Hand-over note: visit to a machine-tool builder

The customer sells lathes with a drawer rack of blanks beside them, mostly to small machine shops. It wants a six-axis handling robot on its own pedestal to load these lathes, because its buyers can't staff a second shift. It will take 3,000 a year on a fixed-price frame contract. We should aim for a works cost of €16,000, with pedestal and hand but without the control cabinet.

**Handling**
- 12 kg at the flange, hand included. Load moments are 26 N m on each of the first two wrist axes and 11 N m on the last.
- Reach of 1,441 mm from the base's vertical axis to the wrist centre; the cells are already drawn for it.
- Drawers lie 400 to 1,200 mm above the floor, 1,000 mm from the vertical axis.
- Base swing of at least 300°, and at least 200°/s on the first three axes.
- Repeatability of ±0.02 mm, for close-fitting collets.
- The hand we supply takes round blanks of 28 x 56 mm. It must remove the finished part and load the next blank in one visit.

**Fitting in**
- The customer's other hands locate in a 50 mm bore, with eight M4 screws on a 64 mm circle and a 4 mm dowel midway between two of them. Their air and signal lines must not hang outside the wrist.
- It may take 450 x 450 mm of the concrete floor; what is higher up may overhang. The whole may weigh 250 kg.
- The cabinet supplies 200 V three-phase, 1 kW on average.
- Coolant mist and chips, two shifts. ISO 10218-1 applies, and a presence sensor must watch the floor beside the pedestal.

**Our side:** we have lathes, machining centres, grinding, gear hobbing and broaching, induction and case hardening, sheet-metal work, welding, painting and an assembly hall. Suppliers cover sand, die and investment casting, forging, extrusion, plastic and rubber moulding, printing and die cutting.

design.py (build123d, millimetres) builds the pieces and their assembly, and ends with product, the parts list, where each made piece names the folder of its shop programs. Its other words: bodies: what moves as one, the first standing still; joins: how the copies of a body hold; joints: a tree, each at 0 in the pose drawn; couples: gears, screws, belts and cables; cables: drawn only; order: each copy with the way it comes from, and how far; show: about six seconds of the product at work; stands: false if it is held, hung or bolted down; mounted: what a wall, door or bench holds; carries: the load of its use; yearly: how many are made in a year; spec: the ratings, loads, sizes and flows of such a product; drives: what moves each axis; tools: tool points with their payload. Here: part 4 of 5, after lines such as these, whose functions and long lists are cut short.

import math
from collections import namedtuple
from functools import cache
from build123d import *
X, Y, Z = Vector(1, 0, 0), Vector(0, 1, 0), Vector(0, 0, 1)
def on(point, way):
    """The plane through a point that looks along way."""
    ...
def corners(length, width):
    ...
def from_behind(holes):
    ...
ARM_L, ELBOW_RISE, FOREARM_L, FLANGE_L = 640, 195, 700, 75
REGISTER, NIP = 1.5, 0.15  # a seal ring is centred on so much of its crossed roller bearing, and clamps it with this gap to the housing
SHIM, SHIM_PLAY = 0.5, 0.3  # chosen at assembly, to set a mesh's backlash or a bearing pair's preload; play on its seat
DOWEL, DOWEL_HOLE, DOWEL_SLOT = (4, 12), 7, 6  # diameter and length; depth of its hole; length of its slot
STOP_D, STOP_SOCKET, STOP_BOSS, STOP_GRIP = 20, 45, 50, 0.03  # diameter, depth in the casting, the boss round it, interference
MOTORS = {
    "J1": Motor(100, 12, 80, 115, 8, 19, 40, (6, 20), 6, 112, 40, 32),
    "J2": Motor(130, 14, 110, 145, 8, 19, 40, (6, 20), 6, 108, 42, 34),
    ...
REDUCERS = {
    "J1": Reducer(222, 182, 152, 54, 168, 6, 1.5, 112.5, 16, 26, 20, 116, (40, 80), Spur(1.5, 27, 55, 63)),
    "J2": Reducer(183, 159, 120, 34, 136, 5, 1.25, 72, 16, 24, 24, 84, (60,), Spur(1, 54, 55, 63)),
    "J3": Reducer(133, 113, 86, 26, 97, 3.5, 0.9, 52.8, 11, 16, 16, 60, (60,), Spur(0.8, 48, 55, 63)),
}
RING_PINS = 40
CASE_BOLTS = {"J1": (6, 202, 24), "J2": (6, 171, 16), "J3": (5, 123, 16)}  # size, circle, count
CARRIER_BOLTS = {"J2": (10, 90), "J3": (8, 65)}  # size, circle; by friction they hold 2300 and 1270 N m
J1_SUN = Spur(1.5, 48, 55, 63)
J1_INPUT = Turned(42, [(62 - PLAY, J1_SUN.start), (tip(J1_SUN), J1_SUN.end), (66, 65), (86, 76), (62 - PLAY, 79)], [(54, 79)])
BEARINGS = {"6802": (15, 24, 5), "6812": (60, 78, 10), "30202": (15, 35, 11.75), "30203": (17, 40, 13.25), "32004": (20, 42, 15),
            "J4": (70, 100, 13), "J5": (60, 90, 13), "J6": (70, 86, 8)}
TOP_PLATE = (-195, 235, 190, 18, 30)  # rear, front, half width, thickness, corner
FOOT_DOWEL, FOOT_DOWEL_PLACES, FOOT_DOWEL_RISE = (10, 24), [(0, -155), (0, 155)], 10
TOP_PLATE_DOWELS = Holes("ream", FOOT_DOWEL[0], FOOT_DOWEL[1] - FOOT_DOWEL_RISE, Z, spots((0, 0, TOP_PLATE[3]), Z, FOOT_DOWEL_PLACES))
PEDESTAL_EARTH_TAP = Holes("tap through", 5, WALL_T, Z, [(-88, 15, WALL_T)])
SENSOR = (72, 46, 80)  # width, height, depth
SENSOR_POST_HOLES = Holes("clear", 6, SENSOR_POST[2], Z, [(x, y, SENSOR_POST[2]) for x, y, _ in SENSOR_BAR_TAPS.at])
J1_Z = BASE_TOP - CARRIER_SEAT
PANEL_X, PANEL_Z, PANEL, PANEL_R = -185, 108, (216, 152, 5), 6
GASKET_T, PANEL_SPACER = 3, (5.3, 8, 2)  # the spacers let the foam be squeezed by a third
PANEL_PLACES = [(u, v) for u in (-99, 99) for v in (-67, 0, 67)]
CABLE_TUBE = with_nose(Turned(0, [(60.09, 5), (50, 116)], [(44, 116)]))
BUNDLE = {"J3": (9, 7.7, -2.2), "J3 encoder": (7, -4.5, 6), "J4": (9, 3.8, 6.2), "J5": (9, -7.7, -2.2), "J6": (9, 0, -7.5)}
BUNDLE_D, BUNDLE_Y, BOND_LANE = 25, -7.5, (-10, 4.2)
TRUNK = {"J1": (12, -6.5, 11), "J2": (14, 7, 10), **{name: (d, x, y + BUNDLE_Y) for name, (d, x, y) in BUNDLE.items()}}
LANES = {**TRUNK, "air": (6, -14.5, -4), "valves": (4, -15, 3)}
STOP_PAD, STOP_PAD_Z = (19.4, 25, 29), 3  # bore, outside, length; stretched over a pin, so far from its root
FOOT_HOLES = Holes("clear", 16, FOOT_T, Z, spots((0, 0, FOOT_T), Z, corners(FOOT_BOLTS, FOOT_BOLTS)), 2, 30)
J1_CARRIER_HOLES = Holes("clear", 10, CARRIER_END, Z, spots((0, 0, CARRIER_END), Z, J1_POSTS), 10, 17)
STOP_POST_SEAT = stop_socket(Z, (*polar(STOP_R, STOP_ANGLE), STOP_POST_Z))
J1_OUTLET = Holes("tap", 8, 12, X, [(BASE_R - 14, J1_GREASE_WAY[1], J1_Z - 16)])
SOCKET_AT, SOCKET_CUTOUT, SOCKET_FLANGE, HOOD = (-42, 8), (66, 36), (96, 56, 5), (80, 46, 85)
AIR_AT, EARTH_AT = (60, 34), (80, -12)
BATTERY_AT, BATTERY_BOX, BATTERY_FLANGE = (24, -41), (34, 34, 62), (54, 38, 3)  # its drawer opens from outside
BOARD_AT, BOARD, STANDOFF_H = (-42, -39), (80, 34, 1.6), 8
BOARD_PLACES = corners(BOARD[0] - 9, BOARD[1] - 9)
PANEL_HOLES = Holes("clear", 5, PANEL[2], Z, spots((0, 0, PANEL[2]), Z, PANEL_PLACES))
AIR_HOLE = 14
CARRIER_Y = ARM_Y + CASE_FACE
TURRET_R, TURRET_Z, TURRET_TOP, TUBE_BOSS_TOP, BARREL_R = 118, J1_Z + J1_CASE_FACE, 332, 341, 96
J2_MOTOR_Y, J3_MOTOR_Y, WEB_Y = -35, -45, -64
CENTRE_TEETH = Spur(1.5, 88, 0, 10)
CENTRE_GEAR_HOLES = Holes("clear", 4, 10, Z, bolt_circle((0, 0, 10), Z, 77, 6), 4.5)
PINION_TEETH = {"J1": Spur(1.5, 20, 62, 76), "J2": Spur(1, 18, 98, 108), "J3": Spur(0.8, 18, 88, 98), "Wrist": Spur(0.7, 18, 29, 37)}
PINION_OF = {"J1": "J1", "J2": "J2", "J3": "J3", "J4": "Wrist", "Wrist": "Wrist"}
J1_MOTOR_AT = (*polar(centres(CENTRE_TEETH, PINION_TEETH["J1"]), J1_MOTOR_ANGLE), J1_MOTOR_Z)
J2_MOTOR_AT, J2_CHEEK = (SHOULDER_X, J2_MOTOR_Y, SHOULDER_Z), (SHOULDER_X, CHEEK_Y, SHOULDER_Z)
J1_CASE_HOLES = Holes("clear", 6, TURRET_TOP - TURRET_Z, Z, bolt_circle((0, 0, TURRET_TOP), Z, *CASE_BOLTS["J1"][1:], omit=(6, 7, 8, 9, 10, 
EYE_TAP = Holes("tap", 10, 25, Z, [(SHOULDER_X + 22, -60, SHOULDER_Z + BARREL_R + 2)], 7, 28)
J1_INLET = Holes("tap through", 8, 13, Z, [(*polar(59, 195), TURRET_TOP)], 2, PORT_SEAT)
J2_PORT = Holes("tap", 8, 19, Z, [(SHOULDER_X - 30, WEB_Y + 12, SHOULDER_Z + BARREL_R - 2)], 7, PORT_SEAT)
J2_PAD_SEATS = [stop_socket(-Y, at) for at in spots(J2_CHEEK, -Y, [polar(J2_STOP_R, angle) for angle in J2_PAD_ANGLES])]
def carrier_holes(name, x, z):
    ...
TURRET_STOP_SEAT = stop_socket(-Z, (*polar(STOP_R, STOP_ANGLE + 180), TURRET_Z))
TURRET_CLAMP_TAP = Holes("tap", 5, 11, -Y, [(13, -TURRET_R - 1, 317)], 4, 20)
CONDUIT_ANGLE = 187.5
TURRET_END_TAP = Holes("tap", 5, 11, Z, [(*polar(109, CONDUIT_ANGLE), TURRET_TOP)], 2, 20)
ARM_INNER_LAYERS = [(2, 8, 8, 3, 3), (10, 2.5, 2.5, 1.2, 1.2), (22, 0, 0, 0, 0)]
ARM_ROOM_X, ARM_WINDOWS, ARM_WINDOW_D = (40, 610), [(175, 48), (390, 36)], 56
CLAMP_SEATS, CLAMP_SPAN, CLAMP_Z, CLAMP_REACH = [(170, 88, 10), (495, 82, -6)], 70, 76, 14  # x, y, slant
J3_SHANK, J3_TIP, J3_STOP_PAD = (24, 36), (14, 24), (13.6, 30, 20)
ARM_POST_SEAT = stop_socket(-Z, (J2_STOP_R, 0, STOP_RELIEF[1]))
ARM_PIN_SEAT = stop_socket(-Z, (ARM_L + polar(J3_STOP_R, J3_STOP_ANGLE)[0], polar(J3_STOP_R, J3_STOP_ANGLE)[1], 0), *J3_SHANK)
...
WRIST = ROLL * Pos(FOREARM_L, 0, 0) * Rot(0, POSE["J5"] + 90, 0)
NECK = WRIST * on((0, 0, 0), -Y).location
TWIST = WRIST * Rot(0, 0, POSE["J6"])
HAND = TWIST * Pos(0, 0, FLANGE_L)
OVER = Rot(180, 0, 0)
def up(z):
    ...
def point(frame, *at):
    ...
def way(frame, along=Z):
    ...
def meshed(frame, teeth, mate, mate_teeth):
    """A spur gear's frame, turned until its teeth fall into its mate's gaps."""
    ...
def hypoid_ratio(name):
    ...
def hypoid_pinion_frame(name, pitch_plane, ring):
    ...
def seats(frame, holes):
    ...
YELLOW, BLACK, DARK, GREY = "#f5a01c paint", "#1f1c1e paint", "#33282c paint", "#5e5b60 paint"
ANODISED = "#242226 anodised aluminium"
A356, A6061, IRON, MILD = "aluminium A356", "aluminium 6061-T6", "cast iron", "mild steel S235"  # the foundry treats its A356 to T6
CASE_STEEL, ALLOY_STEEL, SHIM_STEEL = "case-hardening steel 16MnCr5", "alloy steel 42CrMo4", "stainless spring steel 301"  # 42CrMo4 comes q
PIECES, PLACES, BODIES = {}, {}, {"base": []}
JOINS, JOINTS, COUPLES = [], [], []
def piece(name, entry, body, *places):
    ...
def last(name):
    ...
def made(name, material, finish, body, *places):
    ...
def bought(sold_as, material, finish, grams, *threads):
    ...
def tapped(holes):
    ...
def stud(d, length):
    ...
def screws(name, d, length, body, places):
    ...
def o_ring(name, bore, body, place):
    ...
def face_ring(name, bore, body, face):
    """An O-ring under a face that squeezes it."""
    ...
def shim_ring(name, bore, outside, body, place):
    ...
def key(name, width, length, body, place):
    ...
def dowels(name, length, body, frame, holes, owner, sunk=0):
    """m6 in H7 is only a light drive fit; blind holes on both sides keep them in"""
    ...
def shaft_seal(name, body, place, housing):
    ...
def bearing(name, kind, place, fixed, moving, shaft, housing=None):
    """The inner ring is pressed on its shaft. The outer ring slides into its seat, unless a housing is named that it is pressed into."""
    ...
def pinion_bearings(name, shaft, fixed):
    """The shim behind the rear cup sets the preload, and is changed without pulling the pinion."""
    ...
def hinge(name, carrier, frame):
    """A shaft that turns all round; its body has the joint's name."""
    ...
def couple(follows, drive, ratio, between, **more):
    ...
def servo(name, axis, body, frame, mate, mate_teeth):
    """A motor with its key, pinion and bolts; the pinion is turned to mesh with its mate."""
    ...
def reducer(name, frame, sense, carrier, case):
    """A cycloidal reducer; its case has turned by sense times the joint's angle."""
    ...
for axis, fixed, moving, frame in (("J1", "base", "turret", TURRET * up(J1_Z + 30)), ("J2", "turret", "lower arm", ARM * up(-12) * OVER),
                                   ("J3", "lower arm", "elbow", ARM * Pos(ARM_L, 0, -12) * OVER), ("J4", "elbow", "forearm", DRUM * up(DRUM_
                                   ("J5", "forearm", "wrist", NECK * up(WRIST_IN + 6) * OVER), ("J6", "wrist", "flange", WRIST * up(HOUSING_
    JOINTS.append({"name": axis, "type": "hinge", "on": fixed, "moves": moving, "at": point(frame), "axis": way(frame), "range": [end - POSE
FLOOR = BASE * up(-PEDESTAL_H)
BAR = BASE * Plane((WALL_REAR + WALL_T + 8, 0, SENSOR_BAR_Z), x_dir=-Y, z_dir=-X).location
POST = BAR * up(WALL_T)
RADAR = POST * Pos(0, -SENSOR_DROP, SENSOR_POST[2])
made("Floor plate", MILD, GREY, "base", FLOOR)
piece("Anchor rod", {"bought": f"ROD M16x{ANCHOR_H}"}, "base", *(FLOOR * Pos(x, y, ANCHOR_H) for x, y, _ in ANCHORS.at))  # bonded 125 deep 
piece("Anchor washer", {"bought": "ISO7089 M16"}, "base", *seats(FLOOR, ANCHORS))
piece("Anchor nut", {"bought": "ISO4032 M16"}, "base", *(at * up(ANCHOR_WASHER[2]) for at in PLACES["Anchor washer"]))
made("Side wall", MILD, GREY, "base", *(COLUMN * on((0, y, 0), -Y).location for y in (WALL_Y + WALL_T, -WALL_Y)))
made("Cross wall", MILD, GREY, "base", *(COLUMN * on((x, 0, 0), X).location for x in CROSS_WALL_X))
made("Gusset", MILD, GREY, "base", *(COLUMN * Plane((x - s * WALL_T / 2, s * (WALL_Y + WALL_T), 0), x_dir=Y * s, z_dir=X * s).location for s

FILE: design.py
made("Top plate", MILD, GREY, "base", BASE * up(-TOP_PLATE[3]))
made("Sensor bar", MILD, GREY, "base", BAR)
made("Sensor post", MILD, BLACK, "base", POST)
screws("Post screw", 6, 16, "base", seats(POST, SENSOR_POST_HOLES))
RADAR_NAME = "safety radar sensor 24 V 2 W with bracket"
piece("Radar", bought(RADAR_NAME, "PA6", "black plastic", 300), "base", RADAR)
piece("Radar shell", bought(RADAR_NAME, "PA6", "#f07818 plastic", 60), "base", RADAR)
screws("Radar screw", 5, 8, "base", seats(RADAR, SENSOR_HOLES))
for wall, gussets in (("Side wall-1", ("Gusset-1", "Gusset-2")), ("Side wall-2", ("Gusset-3", "Gusset-4"))):  # MIG fillet welds
    JOINS += [[wall, other, "weld"] for other in ("Floor plate-1", "Top plate-1", "Cross wall-1", "Cross wall-2", "Sensor bar-1", *gussets)]
    JOINS += [[gusset, "Floor plate-1", "weld"] for gusset in gussets]

# ---- base and panel
PANEL_IN = BASE * Plane((PANEL_X, 0, PANEL_Z), x_dir=-Y, z_dir=-X).location
PANEL_OUT = PANEL_IN * up(PANEL[2])
SOCKET, AIR_INLET, EARTH, BATTERY = (PANEL_OUT * Pos(at) for at in (SOCKET_AT, AIR_AT, EARTH_AT, BATTERY_AT))
BOARD_SEAT, PEDESTAL_EARTH = PANEL_IN * Pos(BOARD_AT) * OVER, seats(BAR, PEDESTAL_EARTH_TAP)[0] * Rot(0, 0, -90)
made("Base", IRON, BLACK, "base", BASE)
screws("Foot bolt", 16, 40, "base", seats(BASE, FOOT_HOLES))
dowels("Foot dowel", FOOT_DOWEL[1], "base", PLACES["Top plate"][0], TOP_PLATE_DOWELS, "Top plate-1")
made("Panel gasket", "foam", "black rubber", "base", PANEL_IN * up(-PANEL_SPACER[2]))
piece("Panel spacer", bought("round spacer M5 x 2, bore 5.3, outside 8, steel", "steel", "zinc steel", 0.5), "base", *(PANEL_IN * Pos(*at, -PANEL_SPACER[2]) for at in PANEL_PLACES))
made("Connector panel", MILD, BLACK, "base", PANEL_IN)
screws("Panel screw", 5, 16, "base", seats(PANEL_IN, PANEL_HOLES))
CONNECTOR_NAME = "heavy-duty rectangular connector, 400 V 40 A power and signal modules, housing and latched hood"
piece("Harness socket", bought(CONNECTOR_NAME, "aluminium", "#a9a6a2 paint", 260), "base", SOCKET)
piece("Harness plug", bought(CONNECTOR_NAME, "aluminium", "#a9a6a2 paint", 380), "base", SOCKET)
screws("Socket screw", 4, 10, "base", seats(SOCKET, SOCKET_HOLES))
INLET_THREAD = {"male": True, "d": AIR_HOLE, "pitch": 1, "from": [0, 0, 0], "to": [0, 0, -20]}
piece("Air inlet", bought("bulkhead push-in elbow, 8 to 6 mm tube", "brass", "nickel", 40, INLET_THREAD), "base", AIR_INLET)
piece("Inlet nut", bought("panel nut M14 x 1", "brass", "nickel", 4, {**INLET_THREAD, "male": False, "to": [0, 0, 4]}), "base", AIR_INLET * up(-PANEL[2] - 4))
ARM_EARTH, ELBOW_EARTH = seats(ARM, ARM_HARNESS_TAPS)[1] * Rot(0, 0, -BUNDLE_SLANT), seats(ELBOW, ELBOW_HARNESS_TAPS)[1] * Rot(0, 0, -90)
for body, at in (("base", EARTH), ("base", PEDESTAL_EARTH), ("lower arm", ARM_EARTH), ("elbow", ELBOW_EARTH)):  # on faces that are masked from the paint
    piece("Earth terminal", bought("ring terminal M5, 6 mm2", "copper", "tin", 2), body, at)
    screws("Earth screw", 5, 6, body, [at * up(1)])
piece("Battery box", bought("panel battery holder with drawer, 4 x AA, 6 V, with cells", "ABS", "black plastic", 125), "base", BATTERY)
screws("Battery screw", 3, 8, "base", seats(BATTERY, BATTERY_HOLES))
piece("Standoff", bought("hexagon standoff M3 x 8, male and female", "brass", "nickel", 2, stud(3, 4), *tapped(STANDOFF_TAP)), "base", *(BOARD_SEAT * Pos(at) for at in BOARD_PLACES))
made("Battery board", "FR4", "green plastic", "base", BOARD_SEAT * up(STANDOFF_H))
screws("Board screw", 3, 6, "base", [BOARD_SEAT * Pos(*at, STANDOFF_H + BOARD[2]) for at in BOARD_PLACES])

# ---- J1
J1_UNIT = BASE * up(J1_Z)
made("Cable tube", "steel C45", "blackened steel", "base", J1_UNIT * up(-5))
piece("Tube bush", bought("flanged plastic bush 40 x 44 x 14", "PA6", "black plastic", 6), "base", PLACES["Cable tube"][0] * up(CABLE_TUBE.inside[0][1]))
JOINS += [["Cable tube-1", "Base-1", "press"], ["Tube bush-1", "Cable tube-1", "glue"]]
J1_REDUCER = reducer("J1", J1_UNIT, 1, "base", "turret")
SUN = meshed(J1_UNIT, J1_SUN.teeth, PLACES["J1 crankshaft"][0], REDUCERS["J1"].gear.teeth)
CENTRE = SUN * up(J1_INPUT.outside[3][1])
piece("J1 reducer input", bought(J1_REDUCER, "steel", "ground steel", 450, *tapped(INPUT_TAPS)), "centre gear", SUN)
made("Centre gear", CASE_STEEL, "ground steel", "centre gear", CENTRE)
screws("Centre gear screw", 4, 12, "centre gear", seats(CENTRE, CENTRE_GEAR_HOLES))
hinge("centre gear", "turret", CENTRE * up(17))
couple("centre gear", "J1 crank 1", -1 / RING_PINS - REDUCERS["J1"].gear.teeth / J1_SUN.teeth, ["J1 reducer input-1", "J1 crankshaft-1"], unit=True)
made("Turret", IRON, YELLOW, "turret", TURRET)
bearing("6812", "thin section ball", CENTRE * up(12), "turret", "centre gear", "Centre gear-1")
shaft_seal("J1", "turret", TURRET * up(TUBE_BOSS_TOP - 1) * OVER, "Turret-1")
screws("J1 carrier bolt", 10, 60, "base", seats(J1_UNIT, J1_CARRIER_HOLES))
screws("J1 case bolt", 6, 60, "turret", seats(TURRET, J1_CASE_HOLES))
J1_MOTOR = TURRET * Pos(J1_MOTOR_AT) * Rot(0, 0, 90)
servo("J1", "J1", "turret", J1_MOTOR, CENTRE, CENTRE_TEETH.teeth)
couple("J1 rotor", "centre gear", CENTRE_TEETH.teeth / PINION_TEETH["J1"].teeth, ["J1 pinion-1", "Centre gear-1"])
piece("Needle bearing", bought("drawn cup needle bearing HK3520, 35 x 42 x 20", "bearing steel", "ground steel", 44), "turret", J1_MOTOR * up(-42))
JOINS.append(["Needle bearing-1", "Turret-1", "press"])
piece("Eye bolt", bought("eye bolt DIN580 M10, 230 kg, steel C15E, zinc-plated", "steel", "zinc steel", 93, stud(10, 15)), "turret", *seats(TURRET, EYE_TAP))
HARNESS_BRACKET = TURRET * on((0, J2_MOTOR_Y, 0), Y).location
TRUNK_CLAMP = TURRET * Pos(HARNESS_X, J2_MOTOR_Y + BRACKET_T + HARNESS_CLAMP[1] / 2, HARNESS_Z) * Rot(0, HARNESS_LEAN, 0)
made("Harness bracket", MILD, BLACK, "turret", HARNESS_BRACKET)
screws("Harness bracket screw", 6, 14, "turret", seats(HARNESS_BRACKET, HARNESS_BRACKET_HOLES))
piece("Harness clamp", bought("two-part cable clamp with a slit insert, 68 x 44 x 16, for seven cables", "PA6", "black plastic", 45), "turret", TRUNK_CLAMP)
screws("Harness clamp screw", 5, 50, "turret", seats(TRUNK_CLAMP, HARNESS_CLAMP_HOLES))

# ---- J2, lower arm and J3
made("Lower arm", A356, YELLOW, "lower arm", ARM)
for at in ARM_WINDOWS:  # the core's two windows
    piece("Arm grommet", bought("blind grommet with a snap lip, 56 mm", "rubber", "black rubber", 26), "lower arm", ARM * Pos(*at, ARM_INNER_LAYERS[0][0]) * OVER)
    JOINS.append([last("Arm grommet"), "Lower arm-1", "snap"])
made("Elbow housing", A356, YELLOW, "elbow", ELBOW)
J2_MOTOR, J3_MOTOR = TURRET * on(J2_MOTOR_AT, Y).location * Rot(0, 0, 90), ELBOW * on(J3_MOTOR_AT, Y).location
made("Pressure ring", ALLOY_STEEL, "steel", "elbow", ELBOW * on((0, WEB_Y, 0), Y).location)
for name, link, body, (x, _, z), sense, motor, under, length in (("J2", TURRET, "turret", J2_CHEEK, -1, J2_MOTOR, 0, 25), ("J3", ELBOW, "elbow", J3_CHEEK, 1, J3_MOTOR, PRESSURE_RING_HOLES.depth, 30)):
    reducer(name, link * on((x, CARRIER_Y, z), -Y).location, sense, body, "lower arm")
    screws(f"{name} case bolt", CASE_BOLTS[name][0], 35, "lower arm", seats(PLACES[f"{name} reducer case"][0], case_holes(name)))
    screws(f"{name} carrier bolt", CARRIER_BOLTS[name][0], length, body, [at * up(under) for at in seats(link, carrier_holes(name, x, z))])
    servo(name, name, body, motor, PLACES[f"{name} crankshaft"][0], REDUCERS[name].gear.teeth)
    couple(f"{name} rotor", f"{name} crank 1", -REDUCERS[name].gear.teeth / PINION_TEETH[name].teeth, [f"{name} pinion-1", f"{name} crankshaft-1"])
# The hard stops of J1 to J3 meet 1 to 3 degrees beyond the controller's range; one of each pair has a buffer for a slow touch.
STOP_PADS = {"Turret-1": ("Stop pad", STOP_D, STOP_PAD), "Elbow housing-1": ("J3 stop pad", J3_TIP[0], J3_STOP_PAD)}
for name, link, body, casting, sockets in (("Stop post", BASE, "base", "Base-1", [STOP_POST_SEAT]), ("Stop pin", TURRET, "turret", "Turret-1", [TURRET_STOP_SEAT, *J2_PAD_SEATS]),
                                           ("Stop post", ARM, "lower arm", "Lower arm-1", [ARM_POST_SEAT]), ("J3 stop pin", ARM, "lower arm", "Lower arm-1", [ARM_PIN_SEAT]),
                                           ("J3 stop pin", ELBOW, "elbow", "Elbow housing-1", J3_PAD_SEATS)):
    for socket in sockets:
        made(name, ALLOY_STEEL, "blackened steel", body, link * on(socket.at, socket.way).location)
        JOINS.append([last(name), casting, "press"])
        if casting in STOP_PADS:
            pad, pin, (_, outside, length) = STOP_PADS[casting]
            piece(pad, bought(f"polyurethane sleeve for a {pin} mm post, {outside} x {length}, 90 Shore A", "rubber", "black rubber", round(0.00094 * (outside**2 - pin**2) * length)),
                  body, PLACES[name][-1] * up(STOP_PAD_Z))
            JOINS.append([last(pad), last(name), "press"])
# Each bath has its inlet and its outlet at opposite ends: grease in J1 to J3, hypoid gear oil in J4 and the wrist. The spur gears of J5 and J6 are packed for life.
# Flange sealant closes the clamped faces that have no O-ring: under the two motor plates, and along the J4 spindle, the J5 neck and the flange.
for link, body, ports in ((TURRET, "turret", (J1_INLET,)), (BASE, "base", (J1_OUTLET,)), (TURRET, "turret", (J2_PORT,)), (ARM, "lower arm", ARM_PORTS),
                          (ELBOW, "elbow", (J3_PORT, OIL_PORT, OIL_DRAIN, ELBOW_DRAIN)), (WRIST_BOX, "forearm", (WRIST_INLET,)), (WRIST, "wrist", (WRIST_OUTLET,))):
    for at in (at for port in ports for at in seats(link, port)):
        piece("Sealing ring", bought("flat sealing ring DIN 7603 8 x 12 x 1, copper, for M8", "copper", "copper", 0.5), body, at)
        piece("Sealing bolt", {"bought": "ISO7380 M8x10", "finish": "blackened steel"}, body, at * up(1))
made("Conduit bracket", MILD, BLACK, "lower arm", *(ARM * Pos(x, y, CLAMP_Z) * Rot(0, 0, slant) for x, y, slant in CLAMP_SEATS))
screws("Bracket screw", 6, 14, "lower arm", [at for bracket in PLACES["Conduit bracket"] for at in seats(bracket, BRACKET_HOLES)])
for body, clamp in (("turret", seats(TURRET, TURRET_END_TAP)[0] * Rot(0, 0, CONDUIT_ANGLE - 90)), ("turret", seats(TURRET, TURRET_CLAMP_TAP)[0] * Rot(0, 0, 180)),
                    *(("lower arm", seats(bracket, BRACKET_TAP)[0]) for bracket in PLACES["Conduit bracket"]), ("elbow", seats(ELBOW, ELBOW_CLAMP_TAP)[0] * Rot(0, 0, 180))):
    piece("Conduit clamp", bought("conduit clamp 18 mm, nylon", "PA6", "black plastic", 8), body, clamp)
    name, length = ("Long clamp screw", 12) if body == "elbow" else ("Clamp screw", 10)
    screws(name, 5, length, body, [clamp * up(CLAMP_FOOT)])
for body, clamp in (("lower arm", seats(ARM, ARM_HARNESS_TAPS)[0] * Rot(0, 0, BUNDLE_SLANT)), ("elbow", seats(ELBOW, ELBOW_HARNESS_TAPS)[0] * Rot(0, 0, -90))):
    piece("Bundle clamp", bought("conduit clamp 25 mm, nylon", "PA6", "black plastic", 10), body, clamp)
    screws("Long clamp screw", 5, 12, body, [clamp * up(CLAMP_FOOT)])

# ---- J4
J4_RING = SPINDLE * up(J4_GEAR_X)
made("J4 ring gear", ALLOY_STEEL, "steel", "forearm", J4_RING)
made("Gear shim", SHIM_STEEL, "steel", "forearm", J4_RING * up(J4_GEAR.outside[2][1]))
made("J4 hub", ALLOY_STEEL, "blackened steel", "forearm", SPINDLE)
screws("J4 hub screw", 4, 30, "forearm", seats(SPINDLE, J4_HUB_HOLES))
dowels("Hub dowel", HUB_DOWEL_L, "forearm", SPINDLE, J4_HUB_DOWEL, "J4 hub-1", HUB_DOWEL_L - DOWEL_HOLE)
made("J4 sleeve", A6061, ANODISED, "forearm", SPINDLE)
JOINS.append(["J4 sleeve-1", "J4 ring gear-1", "press"])
screws("J4 bolt", 5, 90, "forearm", seats(J4_RING, from_behind(j4_bolt_holes(J4_GEAR))))
bearing("J4", "crossed roller", DRUM * up(DRUM_FRONT - 13), "elbow", "forearm", "J4 hub-1")
made("J4 seal ring", A6061, ANODISED, "elbow", DRUM)
face_ring("J4 bearing O ring", BEARINGS["J4"][1], "elbow", DRUM * up(J4_SEAL_RING.start))
screws("J4 ring screw", 4, 16, "elbow", seats(DRUM, J4_RING_HOLES))
shaft_seal("J4", "elbow", DRUM * up(265.5) * OVER, "J4 seal ring-1")
made("Drum cover", A6061, ANODISED, "elbow", DRUM)
shaft_seal("J4", "elbow", DRUM * up(DRUM_COVER_X + 0.5), "Drum cover-1")
o_ring("Drum O ring", 200, "elbow", DRUM * up(sum(DRUM_COVER.grooves[0][1:]) / 2))
screws("Drum cover screw", 5, 20, "elbow", seats(DRUM, DRUM_COVER_HOLES))
J4_CASE = ELBOW * on(J4_PAD_AT, J4_WAY).location
J4_SHAFT = hypoid_pinion_frame("J4", ELBOW * J4_SET.location, J4_RING)
J4_MOTOR = J4_CASE * Pos(*J4_MOTOR_AT, J4_CASE_T + J4_PLATE_T) * Rot(0, 0, 90)
made("J4 gear case", A6061, "aluminium", "elbow", J4_CASE)
dowels("J4 case dowel", DOWEL[1], "elbow", J4_CASE, J4_CASE_PINS, "J4 gear case-1")
face_ring("J4 case O ring", J4_NOSE[0], "elbow", J4_CASE)
made("J4 motor plate", A6061, "aluminium", "elbow", J4_CASE * up(J4_CASE_T))
screws("J4 case screw", 5, 55, "elbow", seats(J4_CASE * up(J4_CASE_T), J4_PLATE_HOLES))
made("J4 hypoid pinion", ALLOY_STEEL, "steel", "J4 shaft", J4_SHAFT)
pinion_bearings("J4", J4_SHAFT, "elbow")
hinge("J4 shaft", "elbow", J4_SHAFT * up(80))
couple("J4 shaft", "J4", hypoid_ratio("J4"), ["J4 hypoid pinion-1", "J4 ring gear-1"])
servo("J4", "J4", "elbow", J4_MOTOR, J4_SHAFT, J4_WHEEL.teeth)
couple("J4 rotor", "J4 shaft", J4_WHEEL.teeth / WRIST_TEETH.teeth, ["Wrist pinion-1", "J4 hypoid pinion-1"])

# ---- elbow cover
COVER = ELBOW * Pos(DRUM_COVER_X, 0, COVER_Z)
FRAME = COVER * Plane((0, 0, 0), x_dir=-Y, z_dir=-X).location
VALVE = COVER * on((VALVE_AT[0], COVER_HALF - COVER_WALL - FRAME_T, 0), -Y).location
for bracket in (FRAME, FRAME * Rot(0, 0, 180)):
    made("Cover bracket", "aluminium 5052-H32", BLACK, "elbow", bracket)
    screws("Frame screw", 5, 10, "elbow", seats(bracket, FRAME_HOLES))
    for at in seats(bracket, from_behind(NUT_HOLES)):
        piece("Clinch nut", {"bought": "CLINCH M4"}, "elbow", at)
        JOINS.append([last("Clinch nut"), last("Cover bracket"), "press"])
for at in seats(PLACES["Cover bracket"][1], STUD_HOLES):
    piece("Valve stud", {"bought": "STUD M4x25"}, "elbow", at * OVER)
    JOINS.append([last("Valve stud"), "Cover bracket-2", "press"])
CLAMP_STUD = seats(FRAME, CLAMP_STUD_HOLE)[0] * OVER
PAIR_CLAMP = CLAMP_STUD * up(FRAME_T) * Rot(0, 0, 90)
piece("Clamp stud", {"bought": "STUD M5x16"}, "elbow", CLAMP_STUD)
JOINS.append(["Clamp stud-1", "Cover bracket-1", "press"])
piece("Conduit clamp", PIECES["Conduit clamp"], "elbow", PAIR_CLAMP)

piece("Clamp nut", {"bought": "ISO7040 M5"}, "elbow", PAIR_CLAMP * up(CLAMP_FOOT))
piece("Valve block", bought("manifold with two 5/2 double-solenoid valves, 24 V 1 W a coil, push-in fittings and silencer", "aluminium", "aluminium", 380), "elbow", VALVE)
piece("Valve nut", {"bought": "ISO10511 M4"}, "elbow", *seats(VALVE, VALVE_HOLES))
for name, half in (("Right elbow cover", COVER * Rot(90, 0, 0)), ("Left elbow cover", COVER * Rot(-90, 0, 0))):
    made(name, "ABS", "#2b2830 plastic", "elbow", half)
    screws("Elbow cover screw", 4, 8, "elbow", [half * Pos(*at, COVER_HALF) for at in COVER_PLACES])
piece("Grommet", bought("push-in cable bushing with a snap lip, 25 x 20", "rubber", "black rubber", 3), "elbow", *seats(PLACES["Left elbow cover"][0], COVER_ENTRIES))

# ---- forearm, J5 and J6
GEAR_CASE = FOREARM * Plane((GEAR_CASE_X + GEAR_CASE_T, 0, 0), x_dir=-Y, z_dir=-X).location
LID = FOREARM * SEAM.offset(LID_PAD[1]).location
made("Forearm", A356, YELLOW, "forearm", FOREARM)
piece("Cable seal", bought("slit sealing grommet with a snap lip, 25 mm, for two cables of 9 mm, IP67", "rubber", "black rubber", 3), "forearm", *seats(FOREARM, CABLE_PORT))
JOINS += [["Grommet-1", "Left elbow cover-1", "snap"], ["Grommet-2", "Left elbow cover-1", "snap"], ["Cable seal-1", "Forearm-1", "snap"]]
made("Forearm gasket", "foam", "black rubber", "forearm", FOREARM * SEAM.location)
made("Forearm cover", "aluminium A380", YELLOW, "forearm", LID)
screws("Forearm cover screw", 4, 16, "forearm", seats(LID, LID_HOLES))
made("Wrist gear case", A6061, "aluminium", "forearm", GEAR_CASE)
dowels("Motor plate dowel", DOWEL[1], "forearm", GEAR_CASE, CASE_PINS, "Wrist gear case-1")
dowels("Gear case dowel", DOWEL[1], "forearm", GEAR_CASE, CASE_FOOT_PINS, "Wrist gear case-1")
made("Wrist motor plate", A6061, "aluminium", "forearm", GEAR_CASE * up(GEAR_CASE_T))
screws("Motor plate screw", 4, 45, "forearm", seats(GEAR_CASE, CASE_SCREW_HOLES))
screws("Gear case screw", 5, 16, "forearm", seats(FOREARM, GEAR_CASE_HOLES))
made("Wrist gearbox", A356, DARK, "forearm", WRIST_BOX)
screws("Wrist bolt", 6, 25, "forearm", [FOREARM * on((BULKHEAD_X, *at), -X).location for at in WRIST_PLACES])
dowels("Wrist dowel", DOWEL[1], "forearm", FOREARM, WRIST_PINS, "Forearm-1")
made("Wrist cover", A6061, DARK, "forearm", WRIST_BOX)
o_ring("Wrist O ring", 95, "forearm", WRIST_BOX * up(sum(WRIST_COVER.grooves[0][1:]) / 2))
screws("Wrist cover screw", 3, 10, "forearm", seats(WRIST_BOX, WRIST_COVER_HOLES))
made("J5 seal ring", A6061, ANODISED, "forearm", WRIST_BOX)
face_ring("J5 bearing O ring", BEARINGS["J5"][1], "forearm", WRIST_BOX * up(WRIST_IN + REGISTER) * OVER)
screws("J5 ring screw", 3, 12, "forearm", seats(WRIST_BOX, J5_RING_HOLES))
shaft_seal("J5", "forearm", WRIST_BOX * up(54.5), "J5 seal ring-1")
bearing("J5", "crossed roller", WRIST_BOX * up(WRIST_IN), "forearm", "wrist", "Wrist housing-1")
made("Wrist housing", A356, DARK, "wrist", WRIST)
made("Seal sleeve", ALLOY_STEEL, "ground steel", "wrist", NECK)
made("J5 shim", SHIM_STEEL, "steel", "wrist", NECK * up(WRIST_IN + BEARINGS["J5"][2]))
made("J5 ring gear", ALLOY_STEEL, "steel", "wrist", NECK)
screws("J5 gear screw", 4, 12, "wrist", seats(NECK, J5_GEAR_HOLES))
CROSS = NECK * Rot(0, 0, 90)
made("Cross shaft", ALLOY_STEEL, "steel", "cross shaft", CROSS)
made("Bearing spacer", "steel C45", "steel", "cross shaft", CROSS)
shim_ring("Wrist shim", 15, 21, "cross shaft", CROSS * up(J6_GEAR.start - SHIM))
made("J6 ring gear", ALLOY_STEEL, "steel", "cross shaft", CROSS)
key("Cross shaft key", *CROSS_KEY, "cross shaft", CROSS * Pos(CROSS_KEY_AT))
JOINS.append(["J6 ring gear-1", "Cross shaft-1", "press"])
made("Shaft washer", ALLOY_STEEL, "steel", "cross shaft", CROSS)
screws("Cross shaft screw", 6, 16, "cross shaft", [CROSS * up(SHAFT_WASHER.outside[0][1])])
for cup in (NECK * up(CROSS_CUPS[0]) * OVER, NECK * up(CROSS_CUPS[1])):
    bearing("30202", "taper roller", cup, "wrist", "cross shaft", "Cross shaft-1", "J5 ring gear-1")
# The J6 ring gear swings with the wrist, so the J6 motor turns with J5 as well, 20.8 turns to one; its couples follow J6 alone
hinge("cross shaft", "wrist", CROSS * up(62))
couple("cross shaft", "J6", -CROWN_TEETH / CROSS_TEETH.teeth, ["Cross shaft-1", "Flange gear-1"])
for name, ring, drive, sense in (("J5", NECK, "J5", -1), ("J6", CROSS, "cross shaft", 1)):
    shaft, body = hypoid_pinion_frame(name, WRIST_BOX * Rot(0, 0, 180) * up(PITCH_Z[name]), ring), f"{name} shaft"
    wheel = shaft * up(FOREARM_L - WRIST_MOTOR_X) * OVER
    coupling = FOREARM * Plane((COUPLING_X, *SHAFT_AT[name]), x_dir=Z, z_dir=X).location
    made(f"{name} hypoid pinion", ALLOY_STEEL, "steel", body, shaft)
    made("Spur wheel", ALLOY_STEEL, "steel", body, wheel)
    piece("Coupling", bought("backlash-free metal bellows coupling with clamp hubs, 32 x 42, bores 12, 4.5 N m", "aluminium", "aluminium", 55, *tapped(COUPLING_TAPS)), body, coupling)
    screws("Coupling screw", 4, 12, body, seats(coupling, COUPLING_HOLES))
    JOINS += [[last("Coupling"), end, "clamp"] for end in (last("Spur wheel"), f"{name} hypoid pinion-1")]
    pinion_bearings(name, shaft, "forearm")
    face_ring(f"{name} pinion O ring", BEARINGS[PINION_BEARINGS[name][1][0]][1], "forearm", shaft * up(-WRIST_REAR))
    for z in WHEEL_BEARING_Z:
        bearing("6802", "ball", wheel * up(z), "forearm", body, last("Spur wheel"))
    shaft_seal("Wheel", "forearm", wheel * up(WHEEL_BEARING_Z[1] + 10) * OVER, "Wrist gear case-1")
    shaft_seal("Pinion", "forearm", shaft * up(128) * OVER, "Forearm-1")
    hinge(body, "forearm", shaft * up(65))
    couple(body, drive, sense * hypoid_ratio(name), [f"{name} hypoid pinion-1", f"{name} ring gear-1"])
    servo("Wrist", name, "forearm", FOREARM * Plane((WRIST_MOTOR_X, *WRIST_MOTOR_AT[name]), x_dir=Z, z_dir=-X).location, wheel, WRIST_WHEEL.teeth)
    couple(f"{name} rotor", body, WRIST_WHEEL.teeth / WRIST_TEETH.teeth, [last("Wrist pinion"), last("Spur wheel")])
made("Wrist liner", A6061, ANODISED, "wrist", WRIST)
o_ring("Liner O ring", 82, "wrist", WRIST * up(sum(LINER.grooves[0][1:]) / 2))
screws("Liner screw", 3, 10, "wrist", seats(WRIST, LINER_HOLES))
made("Flange gear", ALLOY_STEEL, "steel", "flange", TWIST)
made("Gear shim", SHIM_STEEL, "steel", "flange", TWIST * up(FLANGE_GEAR.outside[1][1]))
shaft_seal("Liner", "flange", TWIST * up(LINER_SEAL_Z) * OVER, "Flange gear-1")
bearing("J6", "crossed roller", WRIST * up(HOUSING_END - 8), "wrist", "flange", "Tool flange-1")
made("Tool flange", ALLOY_STEEL, "blackened steel", "flange", TWIST)
screws("Flange screw", 4, 25, "flange", seats(TWIST, FLANGE_HOLES))
dowels("Tool dowel", DOWEL[1], "flange", TWIST, TOOL_DOWEL, "Tool flange-1")
made("J6 seal ring", A6061, ANODISED, "wrist", WRIST)
face_ring("J6 bearing O ring", BEARINGS["J6"][1], "wrist", WRIST * up(J6_SEAL_RING.start))
shaft_seal("J6", "wrist", WRIST * up(66.5) * OVER, "J6 seal ring-1")
screws("J6 ring screw", 3, 12, "wrist", seats(WRIST, J6_RING_HOLES))

# ---- hand
made("Hand bracket", A6061, "#d0262c anodised aluminium", "flange", HAND)
screws("Hand screw", 4, 18, "flange", seats(HAND, HAND_HOLES))
GRIPPER_NAME = "parallel gripper with double-acting air cylinder, 6 mm a jaw, 400 N at 6 bar"
for k, s in ((1, 1), (2, -1)):
    gripper = HAND * Plane((s * HAND_WEB[0] / 2, 0, GRIPPER_Z), x_dir=Z, z_dir=X * s).location
    piece("Gripper", bought(GRIPPER_NAME, "aluminium", "#38363a paint", 380), "flange", gripper)
    screws("Gripper screw", 5, 45, "flange", seats(gripper, GRIPPER_HOLES))
    for side, jaw in (("a", gripper), ("b", gripper * Rot(0, 0, 180))):
        body, finger = f"jaw {k}{side}", jaw * Plane((0, FINGER_GAP, GRIPPER[2] + 1), x_dir=Z, z_dir=Y).location
        piece("Jaw", bought(GRIPPER_NAME, "steel", "ground steel", 50, *tapped(JAW_TAPS)), body, jaw)
        made("Finger", A6061, ANODISED, body, finger)
        screws("Finger screw", 4, 14, body, seats(finger, FINGER_HOLES))
        JOINTS.append({"name": body, "type": "slide", "on": "flange", "moves": body, "at": point(jaw, 0, JAW_Y, GRIPPER[2] - 10), "axis": way(jaw, Y),
                       "range": [0 if k == 1 else -2, JAW_STROKE - 2]})  # the blank keeps the first gripper 2 mm a jaw short of shut
piece("Blank", {**bought("workpiece: sawn blank 28 x 56", "acetal (POM)", "#3f8f35 plastic", 48), "prop": True}, "flange", PLACES["Gripper"][0] * up(GRIPPER[2] + 1 + FINGER[0] - FINGER_GRIP))


# ================================================================ order of assembly

# Screws are of class 12.9, and go in with threadlocker.


def copies(*names):
    """Copies by their own names, or all of a piece."""
    return [copy for name in names for copy in ([f"{name}-{k + 1}" for k in range(len(PLACES[name]))] if name in PLACES else [name])]


def place_of(copy):
    name, _, number = copy.rpartition("-")
    return PLACES[name][int(number) - 1]


def put(*names, side=Z, travel=150):
    """One step; side is the way from which the pieces come, in the first one's own axes."""
    return {"put": copies(*names), "from": way(place_of(copies(*names)[0]), side), "travel": travel}


def put_under(frame, lift, sideways, *names):
    """Pieces that come in sideways under an overhang, and are then lowered."""
    return {"put": copies(*names), "path": [[0, 0, lift], [round(200 * v, 3) for v in way(frame, sideways)]]}


def put_within(frame, back, *names):
    """Pieces that come in through a link's open side, and then go forward along it."""
    return {"put": copies(*names), "path": [[round(length * v, 3) for v in way(frame, side)] for length, side in ((back, -X), (200, Z))]}


def each(*names, **how):
    return [put(copy, **how) for copy in copies(*names)]


def group(name, steps, frame, side=Z, travel=200):
    """What is built aside, and the step that brings it in."""
    return [{"group": name, "steps": steps}, {"put": [f"@{name}"], "from": way(frame, side), "travel": travel}]


def rings(name, k=1):
    return f"{name} bearing outer ring-{k}", f"{name} bearing inner ring-{k}"


def reducer_steps(name):
    parts = [f"{name} {part}" for part in ("reducer carrier", "reducer case", "main bearing", "crankshaft", "first disc", "second disc")]
    return [put(*parts), put(f"{name} case O ring"), put(f"{name} carrier O ring", side=-Z)]


def motor_steps(name, k=1, pinion_k=1):
    """The pinion goes on at the bench, then the motor is bolted to its seat."""
    pinion = PINION_OF[name]
    bench = [put(*(f"{name} {part}-{k}" for part in ("stator", "rotor", "brake", "encoder", "motor plug"))), put(f"{pinion} key-{pinion_k}", side=X, travel=20),
             put(f"{pinion} pinion-{pinion_k}"), put(f"{pinion} pinion bolt-{pinion_k}")]
    return [put(f"{pinion} motor O ring-{pinion_k}", travel=40), *group(f"{name} motor {k}", bench, place_of(f"{name} stator-{k}")), put(*(f"{name} motor bolt-{4 * k - n}" for n in range(4)), travel=40)]


def bracket_steps(k):
    return [put(f"Cover bracket-{k}"), put(*(f"Clinch nut-{4 * k - n}" for n in range(4)), travel=20)]


def port_steps(*numbers):
    return each(*(f"{name}-{k}" for k in numbers for name in ("Sealing ring", "Sealing bolt")), travel=25)


def stop_steps(*numbers):
    return [put(*(f"Stop {part}-{k}" for k in numbers), travel=60) for part in ("pin", "pad")]


def shaft_steps(name, front, rear):
    """The bearings are pressed on at the bench, and their cups then slide into the bore."""
    return group(f"{name} pinion shaft", [put(f"{name} hypoid pinion"), put(*rings(*front), side=-Z), put(*rings(*rear), side=-Z)], PLACES[f"{name} hypoid pinion"][0], travel=120)


def hypoid_steps(name, front, rear):
    """The pinion screws itself into mesh."""
    built, fitted = shaft_steps(name, front, rear)
    return [built, {**fitted, "lead": HYPOIDS[name].pitch * HYPOIDS[name].starts, "at": point(PLACES[f"{name} hypoid pinion"][0])}]


def wheel_steps(k):
    return group(f"spur wheel {k}", [put(f"Spur wheel-{k}"), put(*rings("6802", 2 * k - 1), side=-Z), put(*rings("6802", 2 * k))], GEAR_CASE)


def drive_pack_steps():
    """The wrist is bolted on while the forearm is empty. The couplings are pushed back on the pinions until the pack stands on its dowels."""
    bench = [put("Wrist gear case"), put("Wheel seal"), put("Motor plate dowel"), put("Gear case dowel"), *wheel_steps(1), *wheel_steps(2),
             put("Wrist motor plate"), put("Motor plate screw"), *motor_steps("Wrist", 1, 2), *motor_steps("Wrist", 2, 3)]
    built, fitted = group("wrist drives", bench, FOREARM)
    return [built, {**fitted, "aside": {copy: [round((COUPLING_HUB + 1) * v, 4) for v in way(FOREARM, X)] for copy in copies("Coupling")}}]


PEDESTAL_STEPS = [put("Floor plate"), put("Side wall", side=Y), put("Cross wall", side=Y, travel=400), put("Gusset", side=Y), put("Sensor bar"), put("Top plate"),
                  *(put_under(FLOOR, 45, Y * side, *copies(name)[k::2]) for name in ("Anchor rod", "Anchor washer", "Anchor nut") for k, side in ((0, -1), (1, 1))),
                  put("Sensor post"), put("Post screw"), put("Radar", "Radar shell"), put("Radar screw"),
                  put("Earth terminal-2"), put("Earth screw-2"), put("Foot dowel")]
PANEL_STEPS = [put("Connector panel"), put("Harness socket", "Harness plug"), put("Socket screw"), put("Air inlet"), put("Inlet nut", side=-Z), put("Earth terminal-1"), put("Earth screw-1"),
               put("Battery box"), put("Battery screw"), put("Standoff"), put("Battery board"), put("Board screw")]
# The hollow reducer comes with its input gear loose. It takes the centre gear and its bearing at the bench, on an anvil, and then slides into mesh with the three crank gears.
CENTRE_STEPS = [put("J1 reducer input"), put("Centre gear"), put("Centre gear screw"), put(*rings("6812"))]
J1_STEPS = [put("Base"), put("Foot bolt", travel=60), put("Stop post-1"), put("Cable tube"), *group("J1 reducer", reducer_steps("J1"), BASE), put("J1 carrier bolt"),
            *group("centre gear", CENTRE_STEPS, BASE),
            *group("turret", [put("Turret"), put("J1 seal"), put("Needle bearing"), *stop_steps(1)], TURRET), put("J1 case bolt", travel=250), *stop_steps(2, 3),
            put_under(TURRET, 14, -X, "Tube bush"), *port_steps(1, 2, 3), put("Eye bolt"),
            put("Harness bracket"), put("Harness bracket screw"), put("Harness clamp", side=Y), put("Harness clamp screw")]
ARM_STEPS = [put("Lower arm"), put("Stop post-2"), put("J3 stop pin-1"), put("Arm grommet"), *group("J2 reducer", reducer_steps("J2"), ARM, -Z), put("J2 case bolt"),
             *group("J3 reducer", reducer_steps("J3"), ARM, -Z), put("J3 case bolt"), *port_steps(4, 5), *each("Bundle clamp-1", "Long clamp screw-2", "Earth terminal-3", "Earth screw-3")]
J4_UNIT_STEPS = [put("J4 gear case"), put("J4 case dowel"), *shaft_steps("J4", ("32004", 1), ("30202", 1)), put("30202 cup shim-1"), put("J4 motor plate")]
ELBOW_STEPS = [put("Elbow housing"), put("J3 stop pin-2", "J3 stop pin-3", travel=60), put("J3 stop pad"), put("J4 case O ring"), *group("J4 drive", J4_UNIT_STEPS, J4_CASE), put("J4 case screw"), *motor_steps("J4"),
               *group("J4 hub", [put("J4 hub"), put("Hub dowel"), put(*rings("J4"), side=-Z)], SPINDLE), put("J4 bearing O ring"), put("J4 seal ring"), put("J4 ring screw"), put("J4 seal-1", side=-Z),
               *group("J4 ring gear", [put("J4 ring gear"), put("J4 sleeve", side=-Z), put("Gear shim-1")], SPINDLE, -Z), put("J4 hub screw"),
               *port_steps(6, 7, 8, 9), *each("Bundle clamp-2", "Long clamp screw-3", "Earth terminal-4", "Earth screw-4")]
FLANGE_STEPS = [put("Flange gear"), put("Liner seal"), put("Gear shim-2"), put(*rings("J6")), put("Tool flange"), put("Flange screw"), put("Tool dowel")]
CROSS_STEPS = [put("J5 ring gear"), put(*rings("30202", 2)), put("Cross shaft", side=-Z), put("Bearing spacer"), put(*rings("30202", 3)), put("J5 shim", side=-Z)]
WRIST_STEPS = [put("Wrist gearbox"), put(*rings("J5"), side=-Z), put("J5 bearing O ring"), put("J5 seal ring", side=-Z), put("J5 ring screw"), put("J5 seal", side=-Z),
               put("Seal sleeve", side=-Z), put("Wrist housing", side=Y),
               *group("cross shaft", CROSS_STEPS, NECK), put("J5 gear screw"), put("Wrist shim-1"), put_within(CROSS, -8, "Cross shaft key"), put("J6 ring gear"), put("Shaft washer"), put("Cross shaft screw"),
               *hypoid_steps("J5", ("30203", 1), ("30203", 2)), *hypoid_steps("J6", ("30202", 4), ("30202", 5)),
               *group("flange", FLANGE_STEPS, WRIST), put("J6 bearing O ring"), put("J6 seal ring"), put("J6 ring screw"), put("J6 seal", side=-Z),
               *group("liner", [put("Wrist liner"), put("Liner O ring")], WRIST, -Z), put("Liner screw"),
               *group("wrist cover", [put("Wrist cover"), put("Wrist O ring", side=-Z)], WRIST_BOX), put("Wrist cover screw"),
               put("30203 cup shim", "30202 cup shim-2"), put("J5 pinion O ring", "J6 pinion O ring"), *port_steps(10, 11)]
FOREARM_STEPS = [put("Forearm"), put("Pinion seal"), put("Wrist dowel"), *group("wrist", WRIST_STEPS, FOREARM, X), put_within(FOREARM, 100, "Wrist bolt"), put_within(FOREARM, 30, "Coupling"),
                 *drive_pack_steps(), put("Gear case screw"), put("Coupling screw")]
ORDER = [*PEDESTAL_STEPS, *J1_STEPS, *group("lower arm", ARM_STEPS, ARM), put("J2 carrier bolt", travel=50), *motor_steps("J2"), *motor_steps("J1"),
         *group("elbow", ELBOW_STEPS, ELBOW, Y), put("Pressure ring"), put("J3 carrier bolt"), *motor_steps("J3"), *group("forearm", FOREARM_STEPS, FOREARM, X), put("J4 bolt", travel=200),
         *group("drum cover", [put("Drum cover"), put("Drum O ring"), put("J4 seal-2", side=-Z)], DRUM, -Z), put("Drum cover screw"),
         *group("valve bracket", [*bracket_steps(2), put("Valve stud", side=-Z), put("Valve block"), put("Valve nut")], FRAME),
         *group("clamp bracket", [*bracket_steps(1), put("Clamp stud", side=-Z), put("Conduit clamp-6"), put("Clamp nut")], FRAME), put("Frame screw", travel=260),
         *each("Right elbow cover", "Left elbow cover", side=-X, travel=260), *each("Grommet", "Cable seal", travel=12), *each("Elbow cover screw", travel=15),
         put("Forearm gasket"), put("Forearm cover"), put("Forearm cover screw"),
         put("Panel gasket"), put("Panel spacer"), *group("panel", PANEL_STEPS, PANEL_IN), put("Panel screw"), put("Conduit bracket"), put("Bracket screw"),
         *each(*copies("Conduit clamp")[:5], "Clamp screw", "Long clamp screw-1", travel=30),
         put("Hand bracket"), put("Hand screw"),
         *(step for k in (1, 2) for step in (put(f"Gripper-{k}", f"Jaw-{2 * k - 1}", f"Jaw-{2 * k}"), put(f"Gripper screw-{2 * k - 1}", f"Gripper screw-{2 * k}"))),
         *each("Finger", "Finger screw", travel=30), put("Blank", travel=30)]

# ================================================================ cables and air lines

# Rails, all from the controller's cabinet through the harness plug; its stop button opens the amplifier's contactors and drops the brakes:
#   motors    200 V three-phase from a six-axis servo amplifier; peak current J1 25 A, J2 35 A, J3 16 A, J4 7 A, J5 and J6 6 A
#   brakes    24 V, 2.6 A in all, from the brake output
#   encoders  5 V, 1.2 A, and a serial pair each, to the axis card; 6 V, 0.2 mA from the battery box through the battery board
#   hand      24 V, 0.1 A from four fused outputs to the valve block, which keeps its state without power; air at 6 bar from the inlet
#   radar     24 V, 0.1 A and two safety outputs, on a cable of its own to the safety input
# Each motor has one hybrid torsion cable for power, earth, brake and encoder, and a short lead to its encoder: 14 mm with cores of 2.5 mm2 at J2, 12 mm with 1.5 at J1,
# 9 mm with 0.5 at J4 to J6. J3 has two, so that the loops hold nothing over 9 mm: 9 mm with 1.5 for power, earth and brake, and 7 mm for the encoder.
# They bear 360 degrees a metre, and moving bends of 7.5 diameters. J1 twists 0.55 m (310 degrees a metre) and J4 0.68 m (280).
# The cables are drawn in one by one with their plugs on, and the split clamps and the slit seal are then shut round them.
CABLES, BLUE_TUBE = [], "#2f62c8 plastic"
HARNESS_BEND, LOOP_BEND = 43, 110  # radii where the harness lies still, and where it moves
Corner = namedtuple("Corner", "body at radius")


def on_body(body, frame, *places, radius=0):
    return [Corner(body, Vector(point(frame, *at)), radius) for at in places]


def cable(d, *stretches, finish="black rubber", bend=5, radius=0):
    """A line through corners, each rounded to a radius or to so many diameters, or as widely as its legs allow."""
    bodies, at, radii = zip(*(corner for stretch in stretches for corner in stretch))
    legs = [b - a for a, b in zip(at, at[1:])]
    turns = [0, *(math.tan(math.radians(a.get_angle(b)) / 2) + 1e-3 for a, b in zip(legs, legs[1:])), 0]
    room = [0.98 * leg.length / (turns[k] + turns[k + 1]) for k, leg in enumerate(legs)]
    through = [(bodies[0], at[0], legs[0])]
    for k in range(1, len(legs)):
        reach = turns[k] * min(room[k - 1], room[k], radii[k] or radius or bend * d)
        through += [(bodies[k], at[k] + leg.normalized() * side * reach, leg) for side, leg in ((-1, legs[k - 1]), (1, legs[k]))]
    through.append((bodies[-1], at[-1], legs[-1]))
    through = [through[0], *(b for a, b in zip(through, through[1:-1]) if min((b[1] - a[1]).length, (b[1] - at[-1]).length) > 2), through[-1]]
    CABLES.append({"d": d, "finish": finish, "through": [[body, [round(v, 2) for v in place], [round(v, 4) for v in leg.normalized()]] for body, place, leg in through]})


def through_j1(name, top=362):
    """From the harness socket, which grips it, up a lane of the cable tube; the lanes lie alike in both."""
    _, x, y = LANES[name]
    foot = Plane(BASE).to_local_coords(Vector(point(TURRET, x, y, 0)))
    pin = (-1.6 * foot.Y, -0.9 * foot.X)
    start, z = on_body("base", SOCKET, (*pin, -SOCKET_BACK), (*pin, -70)), PANEL_Z + SOCKET_AT[1] - 1.1 * foot.X
    if name == "air":
        z = PANEL_Z + AIR_AT[1] + 14
        start = on_body("base", AIR_INLET, (0, 0, -20), (0, 0, -70)) + on_body("base", TURRET, (x - 45, y - 40, z), (x - 45, y, z))
    return [*start, *on_body("base", TURRET, (x, y, z)), *on_body("turret", TURRET, (x, y, top))]


def to_trunk_clamp(name):
    _, x, y = TRUNK[name]
    return [*through_j1(name), *on_body("turret", TRUNK_CLAMP, (x, y, 0.4 * x - 44), radius=75)]


def alongside(offset, *stretches):
    """The corners of one lane of a bundle; offset is its place in the first leg."""
    middle = [corner for stretch in stretches for corner in stretch]
    legs, lane = [(b.at - a.at).normalized() for a, b in zip(middle, middle[1:])], []
    for corner, before, after in zip(middle, [legs[0], *legs], [*legs, legs[-1]]):
        offset = offset - before * (offset.dot(before + after) / before.dot(before + after))
        lane.append(corner._replace(at=corner.at + offset))
    return lane


def in_clamp(k, body, reach=30):
    return on_body(body, PLACES["Conduit clamp"][k - 1], *((x, CLAMP_ARM + CONDUIT_D / 2, CLAMP_H) for x in (-reach, reach)))


def in_bundle_clamp(k, body, *along, radius=LOOP_BEND):
    return on_body(body, PLACES["Bundle clamp"][k - 1], *((x, CLAMP_ARM + BUNDLE_D / 2, CLAMP_H) for x in along), radius=radius)


# The bundle of J3 to J6, in its braided sleeve, is clamped on the turret, half way up the arm's inner face, and on the elbow. Each loop between is one open coil:
# 680 long at J2 and 645 at J3. Over the whole ranges they bend no tighter than R75, and the elbow cover stays 25 from the first and 12 from the second
J2_LOOP = [(220, -38, -166), (280, 28, -280), (248, 158, -226), (222, 160, -94)]
J3_LOOP = [(424, -54, -116), (456, 8, -260), (560, 136, -236)]


def in_bundle(lane, beyond):
    return alongside(Vector(point(TRUNK_CLAMP, *lane, 0)) - TRUNK_CLAMP.position, on_body("turret", TRUNK_CLAMP, (0, BUNDLE_Y, 0), (0, BUNDLE_Y, 60), radius=LOOP_BEND),
                     on_body("lower arm", ARM, *J2_LOOP, radius=LOOP_BEND), in_bundle_clamp(1, "lower arm", -58, 0, 64),
                     on_body("lower arm", ARM, *J3_LOOP, radius=LOOP_BEND), in_bundle_clamp(2, "elbow", -58, 0), in_bundle_clamp(2, "elbow", beyond, radius=0))


def to_elbow(name, beyond=44):
    return [*to_trunk_clamp(name), *in_bundle(BUNDLE[name][1:], beyond)[1:]]


def to_motor(name, k, body, *before):
    """Into the plug from behind; before lists corners in the motor's axes, counted from the plug's end."""
    size, out, start, end = motor_socket(MOTORS[name])
    frame, cap = PLACES[f"{name} stator"][k - 1], MOTORS[name].stack + MOTORS[name].brake
    if f"{name} encoder" not in LANES:
        cable(round(size / 4), on_body(body, frame, (out, 0.85 * size, start), (out, 0.85 * size, start + size / 2), (out - size / 4, 0.85 * size, end + size), (out - size / 4, 0.8 * size, cap)))
    return on_body(body, frame, *((out + x, y, end + z) for x, y, z in (*before, (0, 0, 0))))


def to_encoder(name, body, *before):
    """Into the end of the encoder's block; before lists corners in the motor's axes, counted from there."""
    motor = MOTORS[name]
    size, out, *_ = motor_socket(motor)
    return on_body(body, PLACES[f"{name} encoder"][0] * Pos(out, 0.7 * size, motor.stack + motor.brake + motor.cap / 4), *before, (0, 0, 0))


cable(LANES["J1"][0], to_trunk_clamp("J1"), on_body("turret", TRUNK_CLAMP, (*TRUNK["J1"][1:], 60)), to_motor("J1", 1, "turret", (0, 0, 130)), radius=HARNESS_BEND)
cable(LANES["J2"][0], to_trunk_clamp("J2"), on_body("turret", TRUNK_CLAMP, (*TRUNK["J2"][1:], 54)), on_body("turret", TURRET, (-14, 150, 580), (-14, 172, 371)),
      to_motor("J2", 1, "turret", (0, 0, 116)), radius=HARNESS_BEND)
cable(LANES["J3"][0], to_elbow("J3"), to_motor("J3", 1, "elbow", (0, -60, 56), (0, 0, 40)), radius=HARNESS_BEND)
cable(LANES["J3 encoder"][0], to_elbow("J3 encoder", 55), to_encoder("J3", "elbow", (40, -80, 14), (40, 0, 0)), radius=HARNESS_BEND)
cable(LANES["J4"][0], to_elbow("J4"), on_body("elbow", ELBOW, (40, 135, 60)), to_motor("J4", 1, "elbow", (50, 50, 40), (0, 0, 40)), radius=HARNESS_BEND)
# The pair of J5 and J6 is clamped low in the elbow cover. From there it twists freely, through a wide bow and along J4, to the forearm's seal
for k, name, beyond in ((1, "J5", 137), (2, "J6", 107)):
    port, lane, z = CABLE_PORT.at[0][0], WRIST_CABLES[name][2], WRIST_MOTOR_AT[name][1]
    pair = alongside(Vector(way(FOREARM, Y)) * -math.copysign(LANES[name][0] / 2, lane), on_body("forearm", FOREARM, (port, 0, 27), (port, 0, -18)),
                     on_body("elbow", ELBOW, (150, 18, ELBOW_RISE), (-115, 18, 244), (-115, -58, 97), radius=LOOP_BEND), on_body("elbow", ELBOW, (88, -58, 97), (88, 20, 120), (0, 20, 120)))
    cable(LANES[name][0], to_elbow(name, beyond), pair[-2:0:-1], on_body("forearm", FOREARM, *((port, -lane, height) for height in (27, z + 10, z + 44))),
          to_motor("Wrist", k, "forearm", (0, 0, 10)), radius=HARNESS_BEND)
# The lower arm has no motor: a bond in the bundle's loop at J3 earths it to the elbow.
cable(3, on_body("lower arm", ARM_EARTH, (20, 0, 3), (30, 0, 3)), on_body("lower arm", PLACES["Bundle clamp"][0], (-30, 40, 22), (-18, 28, 25)), in_bundle(BOND_LANE, 22)[-8:],
      on_body("elbow", ELBOW_EARTH, (42, 36, 34), (42, 0, 3), (20, 0, 3)), finish="#d8c832 plastic", radius=HARNESS_BEND)
# The hand's air and signals: up the cable tube, in a conduit along the outside of the arm, and on to the valve block; inside the conduit they aren't drawn
MOUTH = PLACES["Conduit clamp"][0] * Pos(34, CLAMP_ARM + CONDUIT_D / 2, CLAMP_H)
cable(LANES["air"][0], through_j1("air", 386), on_body("turret", TURRET, (-78, 10, 352), (-96, 50, 350)),
      on_body("turret", MOUTH, (32, -3, 0), (0, -3, 0)), finish=BLUE_TUBE)
cable(LANES["valves"][0], through_j1("valves", 358), on_body("turret", TURRET, (-27, 23, 350), (-76, 20, 343), (-90, 58, 344)), on_body("turret", MOUTH, (40, 4, 0), (0, 4, 0)))
cable(CONDUIT_D, in_clamp(1, "turret", -34), on_body("turret", TURRET, (-84, -116, 306)), in_clamp(2, "turret", -50), on_body("turret", TURRET, (134, -132, 312), (108, -222, 368)),
      on_body("lower arm", ARM, (30, 86, 100)), in_clamp(3, "lower arm", 50), in_clamp(4, "lower arm", 36), on_body("lower arm", ARM, (602, 66, 130), (588, -74, 170)),
      on_body("elbow", ELBOW, (172, -198, 2), (270, -100, 72)), in_clamp(5, "elbow", -22), bend=14)
VALVE_END, SHEATH_END = VALVE_BLOCK[0] / 2 + VALVE_FITTING, PLACES["Grommet"][1] * up(-20)
cable(12, in_clamp(5, "elbow", -22)[1:], on_body("elbow", ELBOW, (269, 58, 79), (334, 62, 49), (300, 62, -24), (225, 64, 0), (150, 72, 20)), on_body("elbow", SHEATH_END, (0, 0, 72), (0, 0, 0)))
for name, lane, at, finish in (("air", -2, VALVE_SUPPLY, BLUE_TUBE), ("valves", 3, VALVE_PLUG, "black rubber")):
    cable(LANES[name][0], on_body("elbow", SHEATH_END, (lane, 0, 0), (lane, 0, -80 - at[0])), on_body("elbow", VALVE, (VALVE_END + 25, *at), (VALVE_END, *at)), finish=finish)
for (u, v), outlet in zip(corners(2, 2), VALVE_OUTLETS):  # two lines to each gripper slide through the hollow J4 and J6; a loop in the elbow cover pays out as J5 bends
    bundle = alongside(Vector(way(HAND, (u, v, 0))) * 3.1, on_body("flange", HAND, (0, 0, 22)), on_body("wrist", WRIST, (0, 0, LINER.start - 20)), on_body("forearm", FOREARM, (555, 54, -6), (420, 16, -10)),
                       on_body("elbow", ELBOW, (60, -4, ELBOW_RISE + 16), (-90, -14, ELBOW_RISE + 16), (-90, -62, COVER_Z), (30, -62, COVER_Z - 16), (30, 10, COVER_Z - 8)))
    cable(4, on_body("elbow", VALVE, (VALVE_END, *outlet), (VALVE_END + 34, *outlet)), bundle[::-1],
          on_body("flange", HAND, (2.2 * u, 50 * v, 22), (44 * u, 54 * v, 6), (44 * u, 22 * v, 6), (44 * u, 22 * v, GRIPPER_Z - 28)))
# Battery leads behind the panel
cable(3, on_body("base", BATTERY, (0, 0, -BATTERY_BOX[2]), (0, 0, -80)), on_body("base", PLACES["Battery board"][0], (-25, 9, 67), (-25, 9, BOARD[2])))
cable(5, on_body("base", PLACES["Battery board"][0], (10, -9, BOARD[2]), (10, -9, 38)), on_body("base", SOCKET, (27, -4, -53), (27, -4, -SOCKET_BACK)))
# Outside the base: power with its protective earth, and signal, to the cabinet; air; the pedestal's earth bond; the radar's cable.
# The robot works behind a fence, and the controller's zone limits keep it off its pedestal, the floor and these cables.
cable(18, on_body("base", SOCKET, (-GLAND_X, 0, HOOD[2] + GLAND_L), (-GLAND_X, 0, 166)),
      on_body("base", BASE, (-340, 50, -62), (-90, 50, -70), (-40, 50, -230), (170, 40, -268), (310, 40, -371), (600, 40, -371)), bend=10)
cable(14, on_body("base", SOCKET, (GLAND_X, 0, HOOD[2] + GLAND_L), (GLAND_X, 0, 156)),
      on_body("base", BASE, (-330, 20, -56), (-90, 20, -64), (-40, 20, -230), (170, 16, -268), (310, 16, -373), (600, 16, -373)))
cable(8, on_body("base", AIR_INLET, (0, -34, 20), (0, -90, 26)), on_body("base", BASE, (-222, -40, -70), (-90, -20, -76), (-40, -10, -230), (170, -4, -268), (310, -4, -376), (600, -4, -376)),
      finish=BLUE_TUBE)
cable(5, on_body("base", EARTH, (20, 0, 3), (70, 0, 22)), on_body("base", BASE, (-230, -130, -90), (-230, -45, -180), (-225, 45, -190), (-165, 88, -190)), on_body("base", PEDESTAL_EARTH, (20, 0, 3)),
      finish="#d8c832 plastic", bend=30)
cable(5, on_body("base", RADAR, (0, 5 - SENSOR[1] / 2, 24), (0, -58, 24)), on_body("base", BASE, (-110, -14, -360), (-40, -22, -256), (170, -18, -268), (310, -18, -377), (600, -18, -377)))

# ================================================================ drives


def drive(axis, motor, k, rated, peak, speed, **more):
    return {"joint": axis, "by": [f"{motor} stator-{k}", f"{motor} rotor-{k}"], "rated": rated, "peak": peak, "speed": speed, "brake": True, **more}
